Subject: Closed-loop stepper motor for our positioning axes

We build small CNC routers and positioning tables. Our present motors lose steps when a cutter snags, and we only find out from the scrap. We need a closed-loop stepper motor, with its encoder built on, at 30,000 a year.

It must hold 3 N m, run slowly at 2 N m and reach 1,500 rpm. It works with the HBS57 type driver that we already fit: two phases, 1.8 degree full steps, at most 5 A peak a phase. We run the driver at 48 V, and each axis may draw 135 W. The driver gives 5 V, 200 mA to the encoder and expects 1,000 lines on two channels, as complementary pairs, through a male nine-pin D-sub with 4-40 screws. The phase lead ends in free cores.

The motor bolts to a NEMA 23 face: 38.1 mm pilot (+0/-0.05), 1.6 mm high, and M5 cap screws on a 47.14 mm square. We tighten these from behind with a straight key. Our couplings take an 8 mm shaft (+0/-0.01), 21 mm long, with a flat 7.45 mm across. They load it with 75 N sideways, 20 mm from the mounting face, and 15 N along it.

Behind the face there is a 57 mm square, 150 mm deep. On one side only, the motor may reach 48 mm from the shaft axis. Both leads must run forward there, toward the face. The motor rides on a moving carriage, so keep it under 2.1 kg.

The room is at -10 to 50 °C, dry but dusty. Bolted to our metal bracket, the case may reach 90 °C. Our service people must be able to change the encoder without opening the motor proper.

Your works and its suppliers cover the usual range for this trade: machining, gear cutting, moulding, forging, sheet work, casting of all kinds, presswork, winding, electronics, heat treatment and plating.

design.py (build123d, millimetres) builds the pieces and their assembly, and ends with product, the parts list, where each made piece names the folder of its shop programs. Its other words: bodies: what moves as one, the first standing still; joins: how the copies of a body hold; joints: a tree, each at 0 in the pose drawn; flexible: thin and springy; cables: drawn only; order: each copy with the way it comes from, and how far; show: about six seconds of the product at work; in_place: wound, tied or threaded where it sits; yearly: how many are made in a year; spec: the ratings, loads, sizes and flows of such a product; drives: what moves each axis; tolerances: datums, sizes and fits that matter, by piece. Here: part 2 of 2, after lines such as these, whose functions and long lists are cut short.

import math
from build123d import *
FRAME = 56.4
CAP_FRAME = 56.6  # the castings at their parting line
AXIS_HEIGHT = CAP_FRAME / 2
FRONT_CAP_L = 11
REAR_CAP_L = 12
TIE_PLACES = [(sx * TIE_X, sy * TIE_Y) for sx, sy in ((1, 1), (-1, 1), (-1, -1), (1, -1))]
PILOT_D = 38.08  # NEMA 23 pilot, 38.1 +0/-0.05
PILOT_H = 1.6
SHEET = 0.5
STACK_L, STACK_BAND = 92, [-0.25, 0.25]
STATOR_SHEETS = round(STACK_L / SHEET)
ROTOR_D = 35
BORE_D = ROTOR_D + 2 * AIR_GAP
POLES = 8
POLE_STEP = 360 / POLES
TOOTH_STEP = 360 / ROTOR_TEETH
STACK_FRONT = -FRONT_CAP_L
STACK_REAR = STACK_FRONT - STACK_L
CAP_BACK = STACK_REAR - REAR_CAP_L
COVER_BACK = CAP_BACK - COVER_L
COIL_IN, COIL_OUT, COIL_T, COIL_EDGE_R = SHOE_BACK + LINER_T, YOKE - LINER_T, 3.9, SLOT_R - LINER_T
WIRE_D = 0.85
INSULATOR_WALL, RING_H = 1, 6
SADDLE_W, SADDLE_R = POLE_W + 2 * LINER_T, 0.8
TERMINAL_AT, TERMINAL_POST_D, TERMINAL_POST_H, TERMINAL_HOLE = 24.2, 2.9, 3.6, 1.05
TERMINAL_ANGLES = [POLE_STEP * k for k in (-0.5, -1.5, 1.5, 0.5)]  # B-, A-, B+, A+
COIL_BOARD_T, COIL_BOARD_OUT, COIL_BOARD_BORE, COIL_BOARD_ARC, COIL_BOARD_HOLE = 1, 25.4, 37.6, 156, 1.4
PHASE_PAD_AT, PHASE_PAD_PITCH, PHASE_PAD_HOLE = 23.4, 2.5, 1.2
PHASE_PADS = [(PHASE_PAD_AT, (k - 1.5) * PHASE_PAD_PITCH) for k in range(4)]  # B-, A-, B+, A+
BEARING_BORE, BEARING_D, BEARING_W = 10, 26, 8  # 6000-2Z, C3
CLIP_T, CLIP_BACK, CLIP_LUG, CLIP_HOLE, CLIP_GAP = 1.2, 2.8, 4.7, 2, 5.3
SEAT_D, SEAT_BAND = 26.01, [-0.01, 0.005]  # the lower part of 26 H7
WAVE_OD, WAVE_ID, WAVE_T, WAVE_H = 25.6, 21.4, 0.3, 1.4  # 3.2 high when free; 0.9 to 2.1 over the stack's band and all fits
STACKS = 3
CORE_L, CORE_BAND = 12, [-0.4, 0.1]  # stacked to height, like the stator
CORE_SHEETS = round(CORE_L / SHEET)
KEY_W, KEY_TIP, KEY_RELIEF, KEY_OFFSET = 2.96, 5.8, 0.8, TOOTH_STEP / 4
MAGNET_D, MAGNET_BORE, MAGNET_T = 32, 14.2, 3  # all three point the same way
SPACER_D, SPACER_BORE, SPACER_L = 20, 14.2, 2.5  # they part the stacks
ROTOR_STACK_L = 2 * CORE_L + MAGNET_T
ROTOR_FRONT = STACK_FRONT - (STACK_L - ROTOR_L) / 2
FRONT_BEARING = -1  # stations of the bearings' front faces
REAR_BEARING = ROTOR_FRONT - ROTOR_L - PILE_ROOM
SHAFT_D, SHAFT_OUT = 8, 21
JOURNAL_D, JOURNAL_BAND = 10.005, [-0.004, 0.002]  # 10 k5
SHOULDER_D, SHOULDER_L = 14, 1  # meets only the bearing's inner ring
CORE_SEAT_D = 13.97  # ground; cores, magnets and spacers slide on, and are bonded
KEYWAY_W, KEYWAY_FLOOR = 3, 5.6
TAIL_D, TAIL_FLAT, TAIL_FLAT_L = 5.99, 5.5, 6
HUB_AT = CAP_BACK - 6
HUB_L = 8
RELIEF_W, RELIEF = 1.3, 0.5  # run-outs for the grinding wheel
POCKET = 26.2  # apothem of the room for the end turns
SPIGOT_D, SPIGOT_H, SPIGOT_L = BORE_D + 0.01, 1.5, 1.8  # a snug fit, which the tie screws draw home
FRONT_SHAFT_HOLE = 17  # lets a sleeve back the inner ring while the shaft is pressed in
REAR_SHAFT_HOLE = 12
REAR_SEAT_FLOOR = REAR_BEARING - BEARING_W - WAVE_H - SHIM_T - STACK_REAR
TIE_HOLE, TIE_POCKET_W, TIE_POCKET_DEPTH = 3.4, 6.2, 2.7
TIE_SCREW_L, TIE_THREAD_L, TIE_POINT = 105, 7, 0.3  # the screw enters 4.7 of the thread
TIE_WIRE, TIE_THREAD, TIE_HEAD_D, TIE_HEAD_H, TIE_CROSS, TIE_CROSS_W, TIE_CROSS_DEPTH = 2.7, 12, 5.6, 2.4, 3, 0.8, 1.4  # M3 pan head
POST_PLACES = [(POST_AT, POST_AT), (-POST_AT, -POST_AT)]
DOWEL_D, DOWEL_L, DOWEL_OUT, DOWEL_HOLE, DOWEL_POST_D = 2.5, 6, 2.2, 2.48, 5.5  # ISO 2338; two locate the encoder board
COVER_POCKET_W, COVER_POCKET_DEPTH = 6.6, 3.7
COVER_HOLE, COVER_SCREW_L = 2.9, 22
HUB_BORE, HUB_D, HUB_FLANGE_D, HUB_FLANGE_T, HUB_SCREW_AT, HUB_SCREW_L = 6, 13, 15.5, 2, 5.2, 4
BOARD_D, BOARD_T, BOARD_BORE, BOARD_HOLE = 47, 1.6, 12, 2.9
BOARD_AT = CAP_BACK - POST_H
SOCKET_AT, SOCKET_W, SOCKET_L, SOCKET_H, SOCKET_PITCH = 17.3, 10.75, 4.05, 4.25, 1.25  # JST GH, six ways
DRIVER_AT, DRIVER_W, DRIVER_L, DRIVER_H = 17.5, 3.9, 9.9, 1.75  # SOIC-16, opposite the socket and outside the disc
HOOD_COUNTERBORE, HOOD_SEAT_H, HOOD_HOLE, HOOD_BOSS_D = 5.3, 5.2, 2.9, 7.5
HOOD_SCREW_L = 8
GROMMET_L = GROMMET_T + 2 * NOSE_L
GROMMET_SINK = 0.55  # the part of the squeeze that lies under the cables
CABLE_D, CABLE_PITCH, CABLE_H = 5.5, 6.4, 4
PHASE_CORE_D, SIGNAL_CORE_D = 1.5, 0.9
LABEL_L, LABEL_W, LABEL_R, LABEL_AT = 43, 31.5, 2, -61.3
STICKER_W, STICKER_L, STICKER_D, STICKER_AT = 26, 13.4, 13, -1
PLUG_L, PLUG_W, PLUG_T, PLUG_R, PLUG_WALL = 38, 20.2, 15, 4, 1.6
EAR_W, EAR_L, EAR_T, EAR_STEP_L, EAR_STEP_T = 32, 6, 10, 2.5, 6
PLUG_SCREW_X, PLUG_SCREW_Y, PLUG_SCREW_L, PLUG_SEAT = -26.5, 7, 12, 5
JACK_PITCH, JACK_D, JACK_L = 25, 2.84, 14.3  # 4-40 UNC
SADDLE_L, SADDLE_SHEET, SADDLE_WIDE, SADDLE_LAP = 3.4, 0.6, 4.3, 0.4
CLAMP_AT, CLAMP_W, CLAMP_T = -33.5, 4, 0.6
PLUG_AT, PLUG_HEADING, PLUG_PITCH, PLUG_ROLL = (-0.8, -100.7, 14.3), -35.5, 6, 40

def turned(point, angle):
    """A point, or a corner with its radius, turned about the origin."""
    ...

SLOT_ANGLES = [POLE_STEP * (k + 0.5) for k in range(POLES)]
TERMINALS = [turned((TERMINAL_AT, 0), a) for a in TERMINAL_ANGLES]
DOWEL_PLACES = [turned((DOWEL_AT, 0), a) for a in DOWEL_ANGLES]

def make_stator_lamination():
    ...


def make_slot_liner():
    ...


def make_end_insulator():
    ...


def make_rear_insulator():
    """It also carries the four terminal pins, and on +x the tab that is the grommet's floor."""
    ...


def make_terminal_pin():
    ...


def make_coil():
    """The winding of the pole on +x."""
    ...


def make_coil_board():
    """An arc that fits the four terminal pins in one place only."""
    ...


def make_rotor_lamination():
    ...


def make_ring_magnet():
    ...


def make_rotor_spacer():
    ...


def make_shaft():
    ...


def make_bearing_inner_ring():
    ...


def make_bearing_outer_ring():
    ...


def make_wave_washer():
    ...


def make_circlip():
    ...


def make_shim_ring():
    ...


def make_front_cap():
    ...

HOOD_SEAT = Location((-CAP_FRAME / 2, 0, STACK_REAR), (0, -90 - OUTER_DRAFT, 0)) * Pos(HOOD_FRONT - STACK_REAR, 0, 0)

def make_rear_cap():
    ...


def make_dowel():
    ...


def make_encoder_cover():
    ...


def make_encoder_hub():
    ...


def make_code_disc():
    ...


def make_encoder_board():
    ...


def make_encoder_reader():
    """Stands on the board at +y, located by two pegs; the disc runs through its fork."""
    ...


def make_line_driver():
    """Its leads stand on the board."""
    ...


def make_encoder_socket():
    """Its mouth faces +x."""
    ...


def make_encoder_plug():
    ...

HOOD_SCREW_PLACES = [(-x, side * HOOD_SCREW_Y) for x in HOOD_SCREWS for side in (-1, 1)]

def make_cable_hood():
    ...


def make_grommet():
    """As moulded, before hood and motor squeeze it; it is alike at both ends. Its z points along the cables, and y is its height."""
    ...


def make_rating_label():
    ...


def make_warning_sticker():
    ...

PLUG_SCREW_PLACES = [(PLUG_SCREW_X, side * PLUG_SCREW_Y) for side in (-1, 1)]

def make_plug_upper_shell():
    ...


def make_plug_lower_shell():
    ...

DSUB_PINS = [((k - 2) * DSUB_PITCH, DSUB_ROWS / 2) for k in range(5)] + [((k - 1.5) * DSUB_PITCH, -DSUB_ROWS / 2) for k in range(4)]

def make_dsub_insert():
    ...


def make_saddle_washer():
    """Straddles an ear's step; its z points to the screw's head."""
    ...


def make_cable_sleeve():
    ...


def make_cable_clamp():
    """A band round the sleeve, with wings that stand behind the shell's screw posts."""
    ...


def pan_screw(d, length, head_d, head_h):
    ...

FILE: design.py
def make_tie_screw():
    """Longer than the usual M3 screws: the shank stays at the wire's size, and the thread is rolled on its end."""
    with BuildPart() as screw:
        Cylinder(TIE_HEAD_D / 2, TIE_HEAD_H, align=(Align.CENTER, Align.CENTER, Align.MIN))
        fillet(screw.edges().sort_by(Axis.Z)[-1], TIE_HEAD_H / 2)
        Cylinder(TIE_WIRE / 2, TIE_SCREW_L, align=(Align.CENTER, Align.CENTER, Align.MAX))
        with Locations((0, 0, -TIE_SCREW_L)):
            Cylinder(3 / 2, TIE_THREAD, align=(Align.CENTER, Align.CENTER, Align.MIN))
        chamfer(screw.edges().sort_by(Axis.Z)[0], TIE_POINT + (3 - TIE_WIRE) / 2)
        with BuildSketch(Plane.XY.offset(TIE_HEAD_H)):  # cross recess
            Rectangle(TIE_CROSS, TIE_CROSS_W)
            Rectangle(TIE_CROSS_W, TIE_CROSS)
        extrude(amount=-TIE_CROSS_DEPTH, mode=Mode.SUBTRACT)
    return screw.part


def make_hood_screw():
    return pan_screw(2.5, HOOD_SCREW_L, 5, 2.1)


def make_board_screw():
    return pan_screw(2.5, 6, 5, 2.1)


def make_plug_screw():
    return pan_screw(2.5, PLUG_SCREW_L, 5, 2.1)


def make_jack_screw():
    return pan_screw(JACK_D, JACK_L, 4.6, 2.4)


def make_cover_screw():
    with BuildPart() as screw:
        Cylinder(4.5 / 2, 2.5, align=(Align.CENTER, Align.CENTER, Align.MIN))
        Cylinder(2.5 / 2, COVER_SCREW_L, align=(Align.CENTER, Align.CENTER, Align.MAX))
        chamfer(screw.edges().group_by(Axis.Z)[0] + screw.edges().group_by(Axis.Z)[-1], 0.25)
        with BuildSketch(Plane.XY.offset(2.5)):
            RegularPolygon(1, 6, major_radius=False)
        extrude(amount=-1.4, mode=Mode.SUBTRACT)
    return screw.part


def make_set_screw():
    with BuildPart() as screw:
        Cylinder(3 / 2, HUB_SCREW_L, align=(Align.CENTER, Align.CENTER, Align.MAX))
        chamfer(screw.edges().sort_by(Axis.Z)[0], 0.35)
        with BuildSketch():
            RegularPolygon(0.75, 6, major_radius=False)
        extrude(amount=-1.6, mode=Mode.SUBTRACT)
    return screw.part


def make_plug_nut():
    with BuildPart() as nut:
        with BuildSketch():
            RegularPolygon(2.5, 6, major_radius=False, rotation=30)
            Circle(2.5 / 2, mode=Mode.SUBTRACT)
        extrude(amount=2)
    return nut.part


# ---------------------------------------------------------------- Places

MOTOR = Location(Plane((0, 0, AXIS_HEIGHT), x_dir=(0, 1, 0), z_dir=(1, 0, 0)))
HOOD = MOTOR * HOOD_SEAT
PLUG = Pos(PLUG_AT) * Rot(0, 0, PLUG_HEADING) * Rot(0, PLUG_PITCH, 0) * Rot(PLUG_ROLL, 0, 0)
REARWARD = Rot(0, 180, 0)
STACK_MIDDLE = STACK_FRONT - STACK_L / 2


def at(station, x=0, y=0):
    return MOTOR * Pos(x, y, station)


def on_shaft(station, y=0):
    """The rotor stands with its flats and its keyway turned away from the hood."""
    return at(station) * Rot(0, 0, -90) * Pos(0, y, 0)


ENCODER = at(BOARD_AT) * REARWARD
INSULATOR = at(STACK_REAR) * REARWARD
COIL_BOARD = INSULATOR * Pos(0, 0, RING_H)
ROTOR_STACKS = [ROTOR_FRONT - k * (ROTOR_STACK_L + SPACER_L) for k in range(STACKS)]  # front station of each
ROTOR_SHEETS = [on_shaft(front - south * (CORE_L + MAGNET_T) - (k + 0.5) * SHEET) * Rot(0, 180 * south, 0) * Pos(0, 0, -SHEET / 2)
                for front in ROTOR_STACKS for south in (0, 1) for k in range(CORE_SHEETS)]
BEARINGS = [at(FRONT_BEARING - BEARING_W), at(REAR_BEARING - BEARING_W)]
JACKS = [PLUG * Location((-EAR_L - EAR_STEP_L, side * JACK_PITCH / 2, 0), (0, -90, 0)) for side in (-1, 1)]

if __name__ == "__main__":
    stator_lamination, rotor_lamination = make_stator_lamination(), make_rotor_lamination()
    slot_liner, coil, terminal_pin, dowel = make_slot_liner(), make_coil(), make_terminal_pin(), make_dowel()
    ring_magnet, rotor_spacer = make_ring_magnet(), make_rotor_spacer()
    inner_ring, outer_ring = make_bearing_inner_ring(), make_bearing_outer_ring()
    tie_screw, cover_screw, hood_screw, board_screw = make_tie_screw(), make_cover_screw(), make_hood_screw(), make_board_screw()
    plug_screw, plug_nut, jack_screw, saddle_washer = make_plug_screw(), make_plug_nut(), make_jack_screw(), make_saddle_washer()
    assembly = Compound(children=[
        at(0) * make_front_cap(),  # Front cap-1
        at(STACK_REAR) * make_rear_cap(),  # Rear cap-1
        at(CAP_BACK) * make_encoder_cover(),  # Encoder cover-1
        *[at(STACK_FRONT - (k + 1) * SHEET) * stator_lamination for k in range(STATOR_SHEETS)],  # Stator lamination
        *[at(STACK_MIDDLE) * Rot(0, 0, a) * slot_liner for a in SLOT_ANGLES],  # Slot liner
        at(STACK_FRONT) * make_end_insulator(),  # End insulator-1
        INSULATOR * make_rear_insulator(),  # Rear insulator-1
        *[INSULATOR * Rot(0, 0, a) * Pos(TERMINAL_AT, 0, INSULATOR_WALL) * terminal_pin for a in TERMINAL_ANGLES],  # Terminal pin
        *[at(STACK_MIDDLE) * Rot(0, 0, POLE_STEP * k) * coil for k in range(POLES)],  # Stator coil
        COIL_BOARD * make_coil_board(),  # Coil board-1
        on_shaft(0) * make_shaft(),  # Shaft-1
        *[place * rotor_lamination for place in ROTOR_SHEETS],  # Rotor lamination
        *[at(front - CORE_L - MAGNET_T) * ring_magnet for front in ROTOR_STACKS],  # Rotor magnet
        *[at(front - ROTOR_STACK_L - SPACER_L) * rotor_spacer for front in ROTOR_STACKS[:-1]],  # Rotor spacer
        *[place * inner_ring for place in BEARINGS],  # Bearing inner ring
        *[place * outer_ring for place in BEARINGS],  # Bearing outer ring
        at(FRONT_BEARING - BEARING_W - CLIP_T) * make_circlip(),  # Circlip-1
        at(REAR_BEARING - BEARING_W - WAVE_H) * make_wave_washer(),  # Wave washer-1
        at(STACK_REAR + REAR_SEAT_FLOOR) * make_shim_ring(),  # Shim ring-1
        *[at(-TIE_POCKET_DEPTH, x, y) * tie_screw for x, y in TIE_PLACES],  # Tie screw, thread lock
        on_shaft(HUB_AT) * REARWARD * make_encoder_hub(),  # Encoder hub-1
        at(HUB_AT - HUB_FLANGE_T) * REARWARD * make_code_disc(),  # Code disc-1
        on_shaft(HUB_AT - HUB_SCREW_AT, TAIL_FLAT - TAIL_D / 2 + HUB_SCREW_L) * Rot(-90, 0, 0) * make_set_screw(),  # Hub set screw, thread lock-1
        *[at(BOARD_AT - DOWEL_OUT, x, y) * dowel for x, y in DOWEL_PLACES],  # Board dowel
        ENCODER * make_encoder_board(),  # Encoder board-1
        ENCODER * Pos(0, 0, BOARD_T) * make_encoder_reader(),  # Encoder reader-1
        ENCODER * Pos(-DRIVER_AT, 0, BOARD_T) * make_line_driver(),  # Line driver-1
        ENCODER * Pos(SOCKET_AT, 0, BOARD_T) * make_encoder_socket(),  # Encoder socket-1
        ENCODER * Pos(SOCKET_AT, 0, BOARD_T) * make_encoder_plug(),  # Encoder plug-1
        *[at(BOARD_AT - BOARD_T, x, y) * REARWARD * board_screw for x, y in POST_PLACES],  # Board screw, thread lock
        *[at(COVER_BACK + COVER_POCKET_DEPTH, x, y) * REARWARD * cover_screw for x, y in TIE_PLACES],  # Cover screw, thread lock
        HOOD * make_cable_hood(),  # Cable hood-1
        HOOD * Pos(-GROMMET_L / 2, 0, -GROMMET_SINK) * Location(Plane.YZ) * make_grommet(),  # Grommet-1
        *[HOOD * Pos(x, y, HOOD_SEAT_H) * hood_screw for x, y in HOOD_SCREW_PLACES],  # Hood screw, thread lock
        Location((LABEL_AT, 0, AXIS_HEIGHT + FRAME / 2)) * make_rating_label(),  # Rating label-1
        Location((STICKER_AT, 0, CAP_FRAME)) * make_warning_sticker(),  # Warning sticker-1
        PLUG * make_plug_upper_shell(),  # Plug upper shell-1
        PLUG * Rot(180, 0, 0) * make_plug_lower_shell(),  # Plug lower shell-1
        PLUG * make_dsub_insert(),  # D-sub insert-1
        PLUG * Location((CLAMP_AT + CLAMP_W / 2, 0, 0), (0, -90, 0)) * make_cable_sleeve(),  # Cable sleeve-1
        PLUG * Location((CLAMP_AT + CLAMP_W / 2, 0, 0), (0, -90, 90)) * make_cable_clamp(),  # Cable clamp-1
        *[PLUG * Location((x, y, -PLUG_SEAT), (180, 0, 0)) * plug_screw for x, y in PLUG_SCREW_PLACES],  # Plug screw
        *[PLUG * Pos(x, y, PLUG_SEAT) * plug_nut for x, y in PLUG_SCREW_PLACES],  # Plug nut
        *[place * saddle_washer for place in JACKS],  # Saddle washer
        *[place * Pos(0, 0, SADDLE_L) * jack_screw for place in JACKS],  # Jack screw
    ])


def copies(name, count, first=1):
    return [f"{name}-{k}" for k in range(first, first + count)]


def point(place, x, y, z):
    return [round(v, 2) for v in (place * Pos(x, y, z)).position]


def heading(place, x, y, z):
    return [round(v, 3) for v in ((place * Pos(x, y, z)).position - place.position).normalized()]


def on(place, spot, way):
    """A cable's point and direction, given in the frame of a place."""
    return ["stator", point(place, *spot), heading(place, *way)]


def lying(*spots):
    """The points of a cable that lies free; each but the first and last takes its direction from its neighbours."""
    return [["stator", list(b), [round(v, 3) for v in (Vector(c) - Vector(a)).normalized()]] for a, b, c in zip(spots, spots[1:], spots[2:])]


def stacked(sheets):
    """The steps that lay sheets on each other."""
    return [{"put": sheets[:1]}, *[{"put": [name], "from": BACKWARD, "travel": 2} for name in sheets[1:]]]


STATOR_SHEET_NAMES = copies("Stator lamination", STATOR_SHEETS)
ROTOR_SHEET_NAMES = copies("Rotor lamination", len(ROTOR_SHEETS))
CORES = [ROTOR_SHEET_NAMES[k:k + CORE_SHEETS] for k in range(0, len(ROTOR_SHEETS), CORE_SHEETS)]
ROTOR_PILE = [name for k in range(STACKS) for name in (*CORES[2 * k], f"Rotor magnet-{k + 1}", *CORES[2 * k + 1], f"Rotor spacer-{k + 1}")][:-1]
ROTOR_PARTS = [name for k in range(STACKS) for name in (f"@core {2 * k + 1}", f"Rotor magnet-{k + 1}", f"@core {2 * k + 2}", f"Rotor spacer-{k + 1}")][:-1]
COILS, LINERS, PINS = copies("Stator coil", POLES), copies("Slot liner", POLES), copies("Terminal pin", len(TERMINALS))
POLE_PLACES = [INSULATOR * Rot(0, 0, POLE_STEP * k) for k in range(POLES)]  # from the hood's side
COIL_TOP = INSULATOR_WALL + COIL_T
COIL_SHOULDER = (5.2, 3.9)  # where the wire leaves a coil, across the pole and above the stack
CROSSOVERS_AT = (20.6, 21.8)  # phases A and B, along the poles
END_POLES = (7, 6, 1, 0)  # the pole that each terminal's wire comes from
FORWARD, BACKWARD, UP, DOWN, ASIDE = [1, 0, 0], [-1, 0, 0], [0, 0, 1], [0, 0, -1], [0, 1, 0]
OFF_HOOD, PLUG_UP, PLUG_DOWN, PLUG_BACK = heading(HOOD, 0, 0, 1), heading(PLUG, 0, 0, 1), heading(PLUG, 0, 0, -1), heading(PLUG, -1, 0, 0)
JACKET_END, PLUG_JACKET_END = -GROMMET_L - 0.6, -22
PHASE_CORES = [("blue", -0.8, -0.8), ("green", -0.8, 0.8), ("yellow", 0.8, 0.8), ("red", 0.8, -0.8)]  # B-, A-, B+, A+
SIGNAL_CORES = [(colour, (k // 2 - 1) * 1.1, (k % 2 - 0.5) * 1.1) for k, colour in enumerate(("white", "yellow", "green", "blue", "black", "red"))]  # 0 V, B+, B-, A-, A+, 5 V
ENCODER_LEAD = [(-84, -35.5, 26), (-70.5, -40, 21), (-56, -47, 17), (-47, -54, 14.5), (-32.5, -65, 12), (-26, -75.5, 8.5), (-30.5, -83, 3), (-40.5, -82.5, 4.5), (-47.5, -71, 11),
                (-53, -59.5, 11.5), (-63, -51.5, 8), (-77, -45.5, 6.5), (-90.5, -42, 11.5), (-97.5, -41, 24.5), (-90.5, -44, 35.5), (-75, -47.5, 34.5), (-61.5, -51.5, 24.5), (-51, -58.5, 17)]
PHASE_LEAD = [(-90.5, -35.5, 18.5), (-77.5, -37.5, 13.5), (-61.5, -44, 10.5), (-48.5, -55.5, 9), (-25.5, -69.5, 3.5), (-21, -88, 3), (-17, -114.5, 3), (-4.5, -134.5, 3)]
FREE_END = Location((14, -160, CABLE_D / 2), (0, 0, -54))  # the phase lead's stripped end
BEARING = "ball bearing 6000-2Z/C3, 10 x 26 x 8, two shields"
TIE, TIE_R = Location((-50, -57, 13), (0, 0, -48)), 7.8

product = {
    "name": "Closed-loop hybrid stepper motor, NEMA 23, 3 N m",
    "yearly": 30000,
    "pieces": {
        "Front cap": {"folder": "front_cap", "material": "aluminium A380", "finish": "black paint"},
        "Rear cap": {"folder": "rear_cap", "material": "aluminium A380", "finish": "black paint",
                     "threads": [{"male": False, "d": 3, "pitch": 0.5, "from": [x, y, 0], "to": [x, y, -TIE_THREAD_L]} for x, y in TIE_PLACES]},
        "Encoder cover": {"folder": "encoder_cover", "material": "aluminium A380", "finish": "black paint"},
        "Stator lamination": {"folder": "stator_lamination", "material": "electrical steel M400-50A", "finish": "black paint"},
        "Slot liner": {"folder": "slot_liner", "material": "PET", "finish": "white plastic", "flexible": True},
        "End insulator": {"folder": "end_insulator", "material": "PA6-GF30 V0", "finish": "white plastic"},
        "Rear insulator": {"folder": "rear_insulator", "material": "PA6-GF30 V0", "finish": "white plastic"},
        "Terminal pin": {"bought": "square terminal pin 0.8 x 7, tinned, 8 A", "material": "phosphor bronze", "finish": "tin", "grams": 0.04},
        "Stator coil": {"bought": "enamelled copper wire 0.85 mm, solderable, class F, 22 turns, 4 A", "material": "copper", "finish": "copper", "grams": 23.7},
        "Coil board": {"folder": "coil_board", "material": "FR4", "finish": "green plastic"},
        "Shaft": {"folder": "shaft", "material": "stainless steel 303", "finish": "stainless steel"},
        # The sheets are stamped with stock on the rim, which is ground on the built rotor, between the shaft's centres.
        "Rotor lamination": {"folder": "rotor_lamination", "material": "electrical steel M400-50A", "finish": "steel"},
        "Rotor magnet": {"bought": "ring magnet 32 x 14.2 x 3, oriented along its axis, unmagnetised, neodymium N38SH, 150 C", "material": "neodymium magnet", "finish": "nickel", "grams": 14.5},
        "Rotor spacer": {"folder": "rotor_spacer", "material": "aluminium 6061-T6", "finish": "aluminium"},
        "Bearing inner ring": {"bought": BEARING, "material": "bearing steel 100Cr6", "finish": "steel", "grams": 5.5},
        "Bearing outer ring": {"bought": BEARING, "material": "bearing steel 100Cr6", "finish": "steel", "grams": 13.5},
        "Circlip": {"bought": "bore circlip DIN 472 26 x 1.2, groove 27.2 x 1.3", "material": "spring steel", "finish": "blackened spring steel", "grams": 1.593},
        "Wave washer": {"bought": "wave spring washer for bearing 6000, 25.6 x 21.4 x 0.3, 40 N", "material": "spring steel", "finish": "bright steel", "grams": 0.365, "flexible": True},
        "Shim ring": {"bought": "shim ring 19 x 26 x 0.2, steel, DIN 988", "material": "steel strip, cold rolled", "finish": "steel", "grams": 0.38},
        "Tie screw, thread lock": {"folder": "tie_screw", "material": "cold-heading steel C10C", "finish": "zinc steel",
                      "threads": [{"male": True, "d": 3, "pitch": 0.5, "from": [0, 0, TIE_THREAD - TIE_SCREW_L], "to": [0, 0, -TIE_SCREW_L]}]},
        "Encoder hub": {"folder": "encoder_hub", "material": "aluminium 6061-T6", "finish": "aluminium"},
        "Code disc": {"bought": "film code disc 25.4 x 13 mm, 1000 lines, 100 C", "material": "PET", "finish": "clear", "grams": 0.12},
        "Hub set screw, thread lock": {"bought": "ISO4026 M3x4"},
        "Board dowel": {"bought": "ISO2338 2.5x6"},
        "Encoder board": {"folder": "encoder_board", "material": "FR4", "finish": "green plastic"},
        "Encoder reader": {"bought": "through-beam optical encoder reader, 2 channels, 1000 lines, two locating pegs, 5 V 25 mA", "material": "PC", "finish": "black plastic", "grams": 1.3},
        "Line driver": {"bought": "RS-422 line driver, type 26C31, SOIC-16, 5 V, 125 C", "material": "FR4", "finish": "black plastic", "grams": 0.15},  # moulded in filled epoxy
        "Encoder socket": {"bought": "JST GH socket SM06B-GHS-TB, 6 ways, 1 A", "material": "PA6", "finish": "beige plastic", "grams": 0.25},  # a reflow-proof polyamide
        "Encoder plug": {"bought": "JST GH plug GHR-06V-S, 6 ways, 1 A", "material": "PBT", "finish": "white plastic", "grams": 0.15},
        "Board screw, thread lock": {"bought": "ISO7045 M2.5x6", "finish": "zinc steel"},
        "Cover screw, thread lock": {"bought": "ISO4762 M2.5x22", "finish": "zinc steel"},
        "Cable hood": {"folder": "cable_hood", "material": "PA6-GF30", "finish": "#2a2a2d plastic"},
        "Grommet": {"folder": "grommet", "material": "rubber NBR", "finish": "black rubber"},
        "Hood screw, thread lock": {"bought": "ISO7045 M2.5x8", "finish": "zinc steel"},
        "Rating label": {"folder": "rating_label", "material": "PET", "finish": "white plastic", "flexible": True},
        "Warning sticker": {"folder": "warning_sticker", "material": "PET", "finish": "#f2e64a plastic", "flexible": True},
        "Plug upper shell": {"bought": "D-sub plug hood, size E, upper half", "material": "ABS", "finish": "#bfc8cf plastic", "grams": 2.8},
        "Plug lower shell": {"bought": "D-sub plug hood, size E, lower half", "material": "ABS", "finish": "#bfc8cf plastic", "grams": 2.8},
        "D-sub insert": {"bought": "D-sub plug DE-9 male, solder cups, 5 A", "material": "steel", "finish": "nickel", "grams": 5.5},
        "Cable sleeve": {"bought": "cable sleeve 5.5 x 6.8 x 13", "material": "rubber", "finish": "black rubber", "grams": 0.2},
        "Cable clamp": {"bought": "cable clamp for D-sub hood, size E", "material": "steel", "finish": "nickel", "grams": 0.6},
        "Plug screw": {"bought": "ISO7045 M2.5x12", "finish": "nickel"},
        "Plug nut": {"bought": "ISO4032 M2.5", "finish": "nickel"},
        "Saddle washer": {"bought": "D-sub saddle washer clip 4-40", "material": "steel", "finish": "nickel", "grams": 0.3,
                          "threads": [{"male": False, "d": JACK_D, "pitch": 0.635, "from": [0, 0, SADDLE_L], "to": [0, 0, SADDLE_L - SADDLE_SHEET]}]},
        "Jack screw": {"bought": "D-sub jack screw 4-40 x 9/16", "material": "steel", "finish": "nickel", "grams": 0.9,
                       "threads": [{"male": True, "d": JACK_D, "pitch": 0.635, "from": [0, 0, 0], "to": [0, 0, -JACK_L]}]},
    },
    "bodies": {
        "stator": ["Front cap-1"],
        "rotor": ["Shaft-1", *ROTOR_PILE, *copies("Bearing inner ring", 2), "Encoder hub-1", "Code disc-1", "Hub set screw, thread lock-1"],
    },
    "joins": [
        # The sheets carry a bonding varnish, and are baked into stacks.
        *[[a, b, "glue"] for a, b in zip(STATOR_SHEET_NAMES, STATOR_SHEET_NAMES[1:])],
        *[[a, b, "glue"] for a, b in zip(ROTOR_PILE, ROTOR_PILE[1:])],
        *[[name, "Shaft-1", "glue"] for name in ROTOR_SHEET_NAMES[math.ceil(RELIEF_W / SHEET):]],  # retaining compound, 150 C; the first core's front spans the run-out
        *[[name, "Shaft-1", "press"] for name in copies("Bearing inner ring", 2)],
        # The wound stator is trickled with varnish, which fills the coils and bonds them to liners and insulators.
        *[[name, insulator, "glue"] for name in COILS for insulator in ("End insulator-1", "Rear insulator-1")],
        *[[name, LINERS[k - side], "glue"] for k, name in enumerate(COILS) for side in (0, 1)],
        ["End insulator-1", STATOR_SHEET_NAMES[0], "glue"], ["Rear insulator-1", STATOR_SHEET_NAMES[-1], "glue"],
        ["Coil board-1", "Rear insulator-1", "glue"],
        *[[name, "Rear insulator-1", "press"] for name in PINS],
        *[[name, "Coil board-1", "solder"] for name in PINS],
        *[[name, "Rear cap-1", "press"] for name in copies("Board dowel", 2)],
        ["Code disc-1", "Encoder hub-1", "glue"],
        ["Encoder reader-1", "Encoder board-1", "solder"], ["Encoder socket-1", "Encoder board-1", "solder"],
        ["Line driver-1", "Encoder board-1", "solder"],
        ["Encoder plug-1", "Encoder socket-1", "snap"], ["Circlip-1", "Front cap-1", "snap"],
        ["Rating label-1", STATOR_SHEET_NAMES[STATOR_SHEETS // 2], "glue"], ["Warning sticker-1", "Front cap-1", "glue"],  # each sticks to all that lies under it
        ["Cable clamp-1", "Cable sleeve-1", "crimp"],
        *[[name, "Plug upper shell-1", "clamp"] for name in copies("Saddle washer", 2)],
    ],
    # Off centre at most, in microns: seat 6, outer ring 12 and 7 more when hot, balls 8, rotor 5, bore 5. The spigot's play comes only with a wider bore.
    # That is 43 of the 75 of the air gap, and 62 when the magnets' pull and the side load bend the shaft.
    "tolerances": {
        "Front cap": {"general": "ISO 2768-mK", "datums": [[0, (POCKET + FRAME / 2) / 2, -FRONT_CAP_L], [SPIGOT_D / 2, 0, -FRONT_CAP_L - SPIGOT_H / 2]],
                      "features": [{"at": [SEAT_D / 2, 0, FRONT_BEARING - BEARING_W / 2], "size": SEAT_BAND, "position": 0.012, "ra": 0.8},
                                   {"at": [(SEAT_D + FRONT_SHAFT_HOLE) / 4, 0, FRONT_BEARING], "place": 0.05},
                                   {"at": [SPIGOT_D / 2, 0, -FRONT_CAP_L - SPIGOT_H / 2], "size": "js6"},
                                   {"at": [PILOT_D / 2, 0, PILOT_H / 2], "size": [-0.03, 0.02], "position": 0.08}]},
        "Rear cap": {"general": "ISO 2768-mK", "datums": [[0, (POCKET + FRAME / 2) / 2, 0], [SPIGOT_D / 2, 0, SPIGOT_H / 2]],
                     "features": [{"at": [SEAT_D / 2, 0, -BEARING_W / 2], "size": SEAT_BAND, "position": 0.012, "ra": 0.8},
                                  {"at": [(SEAT_D + REAR_SHAFT_HOLE) / 4, 0, REAR_SEAT_FLOOR], "place": 0.05},
                                  {"at": [SPIGOT_D / 2, 0, SPIGOT_H / 2], "size": "js6"},
                                  *[{"at": [x, y, -REAR_CAP_L], "size": "H7", "position": 0.05} for x, y in DOWEL_PLACES]]},
        # The bore of the bonded stack is straight within 0.01, and the stack's length lies in STACK_BAND.
        "Stator lamination": {"features": [{"at": [*turned((BORE_D / 2, 0), TOOTH_STEP / 2), SHEET / 2], "size": "H6", "ra": 0.8}]},
        # The rim of the built rotor runs true to the journals within 0.01, and each core's length lies in CORE_BAND.
        "Rotor lamination": {"features": [{"at": [*turned((ROTOR_D / 2, 0), KEY_OFFSET + TOOTH_STEP / 2), SHEET / 2], "size": "h6", "ra": 0.8}]},
        "Shaft": {"general": "ISO 2768-mK", "datums": [[0, (JOURNAL_D + SHOULDER_D) / 4, FRONT_BEARING - BEARING_W], [JOURNAL_D / 2, 0, FRONT_BEARING - BEARING_W / 2]],
                  "features": [*[{"at": [JOURNAL_D / 2, 0, front - BEARING_W / 2], "size": JOURNAL_BAND, "position": 0.01, "ra": 0.4} for front in (FRONT_BEARING, REAR_BEARING)],
                               {"at": [0, -(JOURNAL_D + CORE_SEAT_D) / 4, REAR_BEARING], "place": 0.1},
                               {"at": [CORE_SEAT_D / 2, 0, STACK_MIDDLE], "size": "h6", "position": 0.02, "ra": 0.8},
                               *[{"at": [side * KEYWAY_W / 2, (KEYWAY_FLOOR + CORE_SEAT_D / 2) / 2, STACK_MIDDLE], "place": 0.015} for side in (-1, 1)],
                               {"at": [0, -TAIL_D / 2, HUB_AT - 1], "size": "js5", "position": 0.01},
                               {"at": [0, -SHAFT_D / 2, SHAFT_OUT / 2], "size": [-0.01, 0], "position": 0.025, "ra": 0.8}]},
        "Encoder hub": {"general": "ISO 2768-mK", "datums": [[0, (HUB_D + HUB_FLANGE_D) / 4, HUB_FLANGE_T], [HUB_BORE / 2, 0, HUB_L / 2]],
                        "features": [{"at": [HUB_BORE / 2, 0, HUB_L / 2], "size": "H7"}, {"at": [HUB_D / 2, 0, HUB_L / 2], "size": "h7", "position": 0.02}]},
    },
    "joints": [{"name": "shaft", "type": "hinge", "on": "stator", "moves": "rotor", "at": [0, 0, AXIS_HEIGHT], "axis": FORWARD}],
    # All eight coils and all three magnets drive; one of each is named
    "drives": [{"joint": "shaft", "by": ["Stator coil-1", "Rotor magnet-2"], "rated": 2.0, "peak": 3.0, "speed": 9000, "brake": False}],
    "order": [
        {"group": "terminals", "steps": [
            {"put": ["Rear insulator-1"]},
            {"put": PINS, "from": BACKWARD, "travel": 6}]},
        {"group": "wound stator", "steps": [
            *stacked(STATOR_SHEET_NAMES),  # to height, on a mandrel; the stack is baked, painted and honed
            {"put": LINERS, "from": BACKWARD, "travel": STACK_L + 2},
            {"put": ["End insulator-1"], "from": FORWARD, "travel": 6},
            {"put": ["@terminals"], "from": BACKWARD, "travel": 6},
            {"put": COILS, "in_place": "wound"},  # each phase from one wire, whose ends the winder wraps on two pins
            {"put": ["Coil board-1"], "from": BACKWARD, "travel": 5}]},  # the phase lead is soldered on here
        *[{"group": f"core {k + 1}", "steps": stacked(core)} for k, core in enumerate(CORES)],  # to height, and baked
        {"group": "rotor", "steps": [
            {"put": ["Shaft-1"]},
            *[{"put": [name], "from": BACKWARD, "travel": 120} for name in ROTOR_PARTS],  # all keys against one flank; when the bond has cured, the rim is ground
            {"put": ["Bearing inner ring-2", "Bearing outer ring-2"], "from": BACKWARD, "travel": 30}]},
        {"group": "rotor in front cap", "steps": [
            {"put": ["Front cap-1"]},
            {"put": ["Bearing inner ring-1", "Bearing outer ring-1"], "from": BACKWARD, "travel": 14},
            {"put": ["Circlip-1"], "from": BACKWARD, "travel": 6},
            {"put": ["@rotor"], "from": BACKWARD, "travel": 36}]},
        {"group": "encoder wheel", "steps": [
            {"put": ["Encoder hub-1"]},
            {"put": ["Code disc-1"], "from": BACKWARD, "travel": 10}]},
        {"group": "encoder board", "steps": [
            {"put": ["Encoder board-1"]},
            {"put": ["Encoder reader-1", "Line driver-1", "Encoder socket-1"], "from": BACKWARD, "travel": 6},
            {"put": ["@encoder wheel"], "from": DOWN, "travel": 40}]},  # a gap gauge holds the disc in the middle of the fork
        {"group": "hood", "steps": [
            {"put": ["Cable hood-1"]},
            {"put": ["Grommet-1"], "from": heading(HOOD, 0, 0, -1), "travel": 12}]},
        {"group": "plug", "steps": [
            {"put": ["Plug lower shell-1"]},
            {"put": ["D-sub insert-1"], "from": PLUG_UP, "travel": 15},
            {"group": "cable grip", "steps": [{"put": ["Cable sleeve-1"]}, {"put": ["Cable clamp-1"], "from": heading(PLUG, 1, 0, 0), "travel": 6}]},
            {"put": ["@cable grip"], "from": PLUG_UP, "travel": 15},
            {"put": ["Plug upper shell-1"], "from": PLUG_UP, "travel": 15},
            {"put": copies("Plug nut", 2), "from": PLUG_UP, "travel": 6},
            {"put": copies("Plug screw", 2), "from": PLUG_DOWN, "travel": 16},
            {"put": copies("Saddle washer", 2), "from": PLUG_BACK, "travel": 35},
            {"put": copies("Jack screw", 2), "from": PLUG_BACK, "travel": 40}]},
        {"put": ["Rear cap-1"]},
        {"put": copies("Board dowel", 2), "from": BACKWARD, "travel": 8},
        {"put": ["Shim ring-1"], "from": FORWARD, "travel": 15},
        {"put": ["Wave washer-1"], "from": FORWARD, "travel": 15},
        {"put": ["@wound stator"], "from": FORWARD, "travel": 12},
        {"put": ["@rotor in front cap"], "from": FORWARD, "travel": 130},
        {"put": copies("Tie screw, thread lock", 4), "from": FORWARD, "travel": 112},  # the closed motor is then magnetised
        {"put": ["@encoder board"], "from": BACKWARD, "travel": 14},  # the hub slides on the shaft as the board goes on its dowels
        {"put": copies("Board screw, thread lock", 2), "from": BACKWARD, "travel": 16},
        {"put": ["Hub set screw, thread lock-1"], "from": ASIDE, "travel": 30},  # then the gauge is drawn out
        {"put": ["Encoder plug-1"], "from": [0, -1, 0], "travel": 15},
        {"put": ["Encoder cover-1"], "from": BACKWARD, "travel": 18},
        {"put": copies("Cover screw, thread lock", 4), "from": BACKWARD, "travel": 28},
        {"put": ["@hood"], "from": OFF_HOOD, "travel": 10},  # the grommet comes on the two leads, and the hood goes over it
        {"put": copies("Hood screw, thread lock", 4), "from": OFF_HOOD, "travel": 20},
        {"put": ["@plug"], "from": UP, "travel": 30},
        {"put": ["Rating label-1", "Warning sticker-1"], "from": UP, "travel": 5},
    ],
    # Supply: both rails come from the HBS57 driver, which stands apart; the machine's stop button cuts that driver's 24 to 60 V.
    #   Phases A and B: 4 A each (5 A peak), chopped. Four cores of AWG 20, 105 C, in the phase lead, soldered to the coil board; 0.57 ohm a phase.
    #     A is on poles 1, 3, 5 and 7, B on the others. One wire runs from pin to pin through a phase's four coils, each next one wound the other way round.
    #     At 4 A both lose 23 W, hot. Bolted to a metal bracket in a room of 50 C, the case then reaches 77 C and the coils 84 C; the driver lowers the current at light load.
    #   Encoder: 5 V, 0.15 A. Six cores in the encoder lead, from the D-sub to the keyed plug on the encoder board; A and B return as RS-422 pairs.
    "cables": [
        {"d": CABLE_D, "finish": "black rubber", "through": [
            on(HOOD, (JACKET_END, CABLE_PITCH / 2, CABLE_H), (1, 0, 0)), on(HOOD, (1, CABLE_PITCH / 2, CABLE_H), (1, 0, 0)),
            *lying(point(HOOD, 1, CABLE_PITCH / 2, CABLE_H), *ENCODER_LEAD, point(PLUG, -PLUG_L - 8, 0, 0)),
            on(PLUG, (-PLUG_L - 8, 0, 0), (1, 0, 0)), on(PLUG, (PLUG_JACKET_END, 0, 0), (1, 0, 0))]},
        {"d": CABLE_D, "finish": "black rubber", "through": [
            on(HOOD, (JACKET_END, -CABLE_PITCH / 2, CABLE_H), (1, 0, 0)), on(HOOD, (1, -CABLE_PITCH / 2, CABLE_H), (1, 0, 0)),
            *lying(point(HOOD, 1, -CABLE_PITCH / 2, CABLE_H), *PHASE_LEAD, point(FREE_END, 0, 0, 0)), on(FREE_END, (0, 0, 0), (1, 0, 0))]},
        *[{"d": PHASE_CORE_D, "finish": f"{colour} plastic", "through": [
            on(HOOD, (JACKET_END, y - CABLE_PITCH / 2, CABLE_H + z), (-1, 0, 0)),
            on(COIL_BOARD, (CAP_FRAME / 2 - 1.5, (k - 1.5) * (PHASE_CORE_D + 0.1), COIL_BOARD_T + PHASE_CORE_D / 2), (-1, 0, 0)),
            on(COIL_BOARD, (*PHASE_PADS[k], COIL_BOARD_T + PHASE_CORE_D / 2), (-1, 0, 0))]}
          for k, (colour, y, z) in enumerate(PHASE_CORES)],
        *[{"d": PHASE_CORE_D, "finish": f"{colour} plastic", "through": [
            on(FREE_END, (0, y, z), (1, 0, 0)), on(FREE_END, (30, (k - 1.5) * 5, (PHASE_CORE_D - CABLE_D) / 2), (1, 0, 0))]}
          for k, (colour, y, z) in enumerate(PHASE_CORES)],
        *[{"d": WIRE_D, "finish": "copper", "through": [  # the crossovers of the winding
            on(POLE_PLACES[k], (x, *COIL_SHOULDER), (-0.2, 1, 0.2)),
            *[on(POLE_PLACES[k + 1], (x, side * SADDLE_W / 2, COIL_TOP + WIRE_D / 2), (0, 1, 0)) for side in (-1, 1)],
            on(POLE_PLACES[k + 2], (x, -COIL_SHOULDER[0], COIL_SHOULDER[1]), (0.2, 1, -0.2))]}
          for k, x in enumerate(CROSSOVERS_AT * 3)],
        *[{"d": WIRE_D, "finish": "copper", "through": [  # its four ends, without their wraps round the pins
            on(POLE_PLACES[pole], (PHASE_PAD_AT, *COIL_SHOULDER), (0, 1, 0.2)),
            on(INSULATOR, (*pin, (TERMINAL_POST_H + RING_H) / 2), turned((0, 1, 0), angle))]}
          for pole, pin, angle in zip(END_POLES, TERMINALS, TERMINAL_ANGLES)],
        *[{"d": SIGNAL_CORE_D, "finish": f"{colour} plastic", "through": [
            on(HOOD, (JACKET_END, y + CABLE_PITCH / 2, CABLE_H + z), (-1, 0, 0)),
            on(HOOD, (-15.5, (k - 2.5) * SOCKET_PITCH + 0.6, CABLE_H + z), (-1, -0.15, 0)),
            on(ENCODER, (CAP_FRAME / 2, (k - 2.5) * SOCKET_PITCH, BOARD_T + 1.5), (-1, 0, 0)),
            on(ENCODER, (SOCKET_AT + 6.5, (k - 2.5) * SOCKET_PITCH, BOARD_T + 1.5), (-1, 0, 0))]}
          for k, (colour, y, z) in enumerate(SIGNAL_CORES)],
        *[{"d": SIGNAL_CORE_D, "finish": f"{colour} plastic", "through": [
            on(PLUG, (PLUG_JACKET_END, y, z), (1, 0, 0)), on(PLUG, (-7, *DSUB_PINS[pin]), (1, 0, 0))]}
          for pin, (colour, y, z) in zip((5, 1, 6, 2, 7, 3), SIGNAL_CORES)],
        {"d": 1.3, "finish": "black plastic", "through": [
            on(TIE, (-20, 2, -9), (1, -0.3, 0.3)),
            *[on(TIE, (0.4 * k - 1, *turned((0, -TIE_R), 90 * k)), (0, *turned((1, 0), 90 * k))) for k in range(1, 5)],
            on(TIE, (6, -7, -8), (1, -0.3, 0)), on(TIE, (14, -11, -10), (1, -0.6, -0.3))]},
    ],
    "spec": {
        "grams": 1840,
        "size": [None, None, FRAME], "volts": 48, "watts": 135, "rpm": 1500,
        "celsius": [-10, 50], "ambient": 80,  # the room, and the air round the boards inside the running motor, on its bracket
        "hot": {name: 100 for name in COILS},
        "mates": [["Front cap-1", "NEMA 23"]],
        "loads": [{"joint": "shaft", "newton_metres": 3}, {"on": "Shaft-1", "newtons": 75, "way": [0, 0, -1], "at": [SHAFT_OUT - 1, 0, AXIS_HEIGHT]}],
    },
    "show": [{"move": {"shaft": 90}, "seconds": 1}, {"move": {"shaft": 180}, "seconds": 1}, {"move": {"shaft": 1440}, "seconds": 2.5, "steady": True}, {"move": {"shaft": 0}, "seconds": 2}],
}
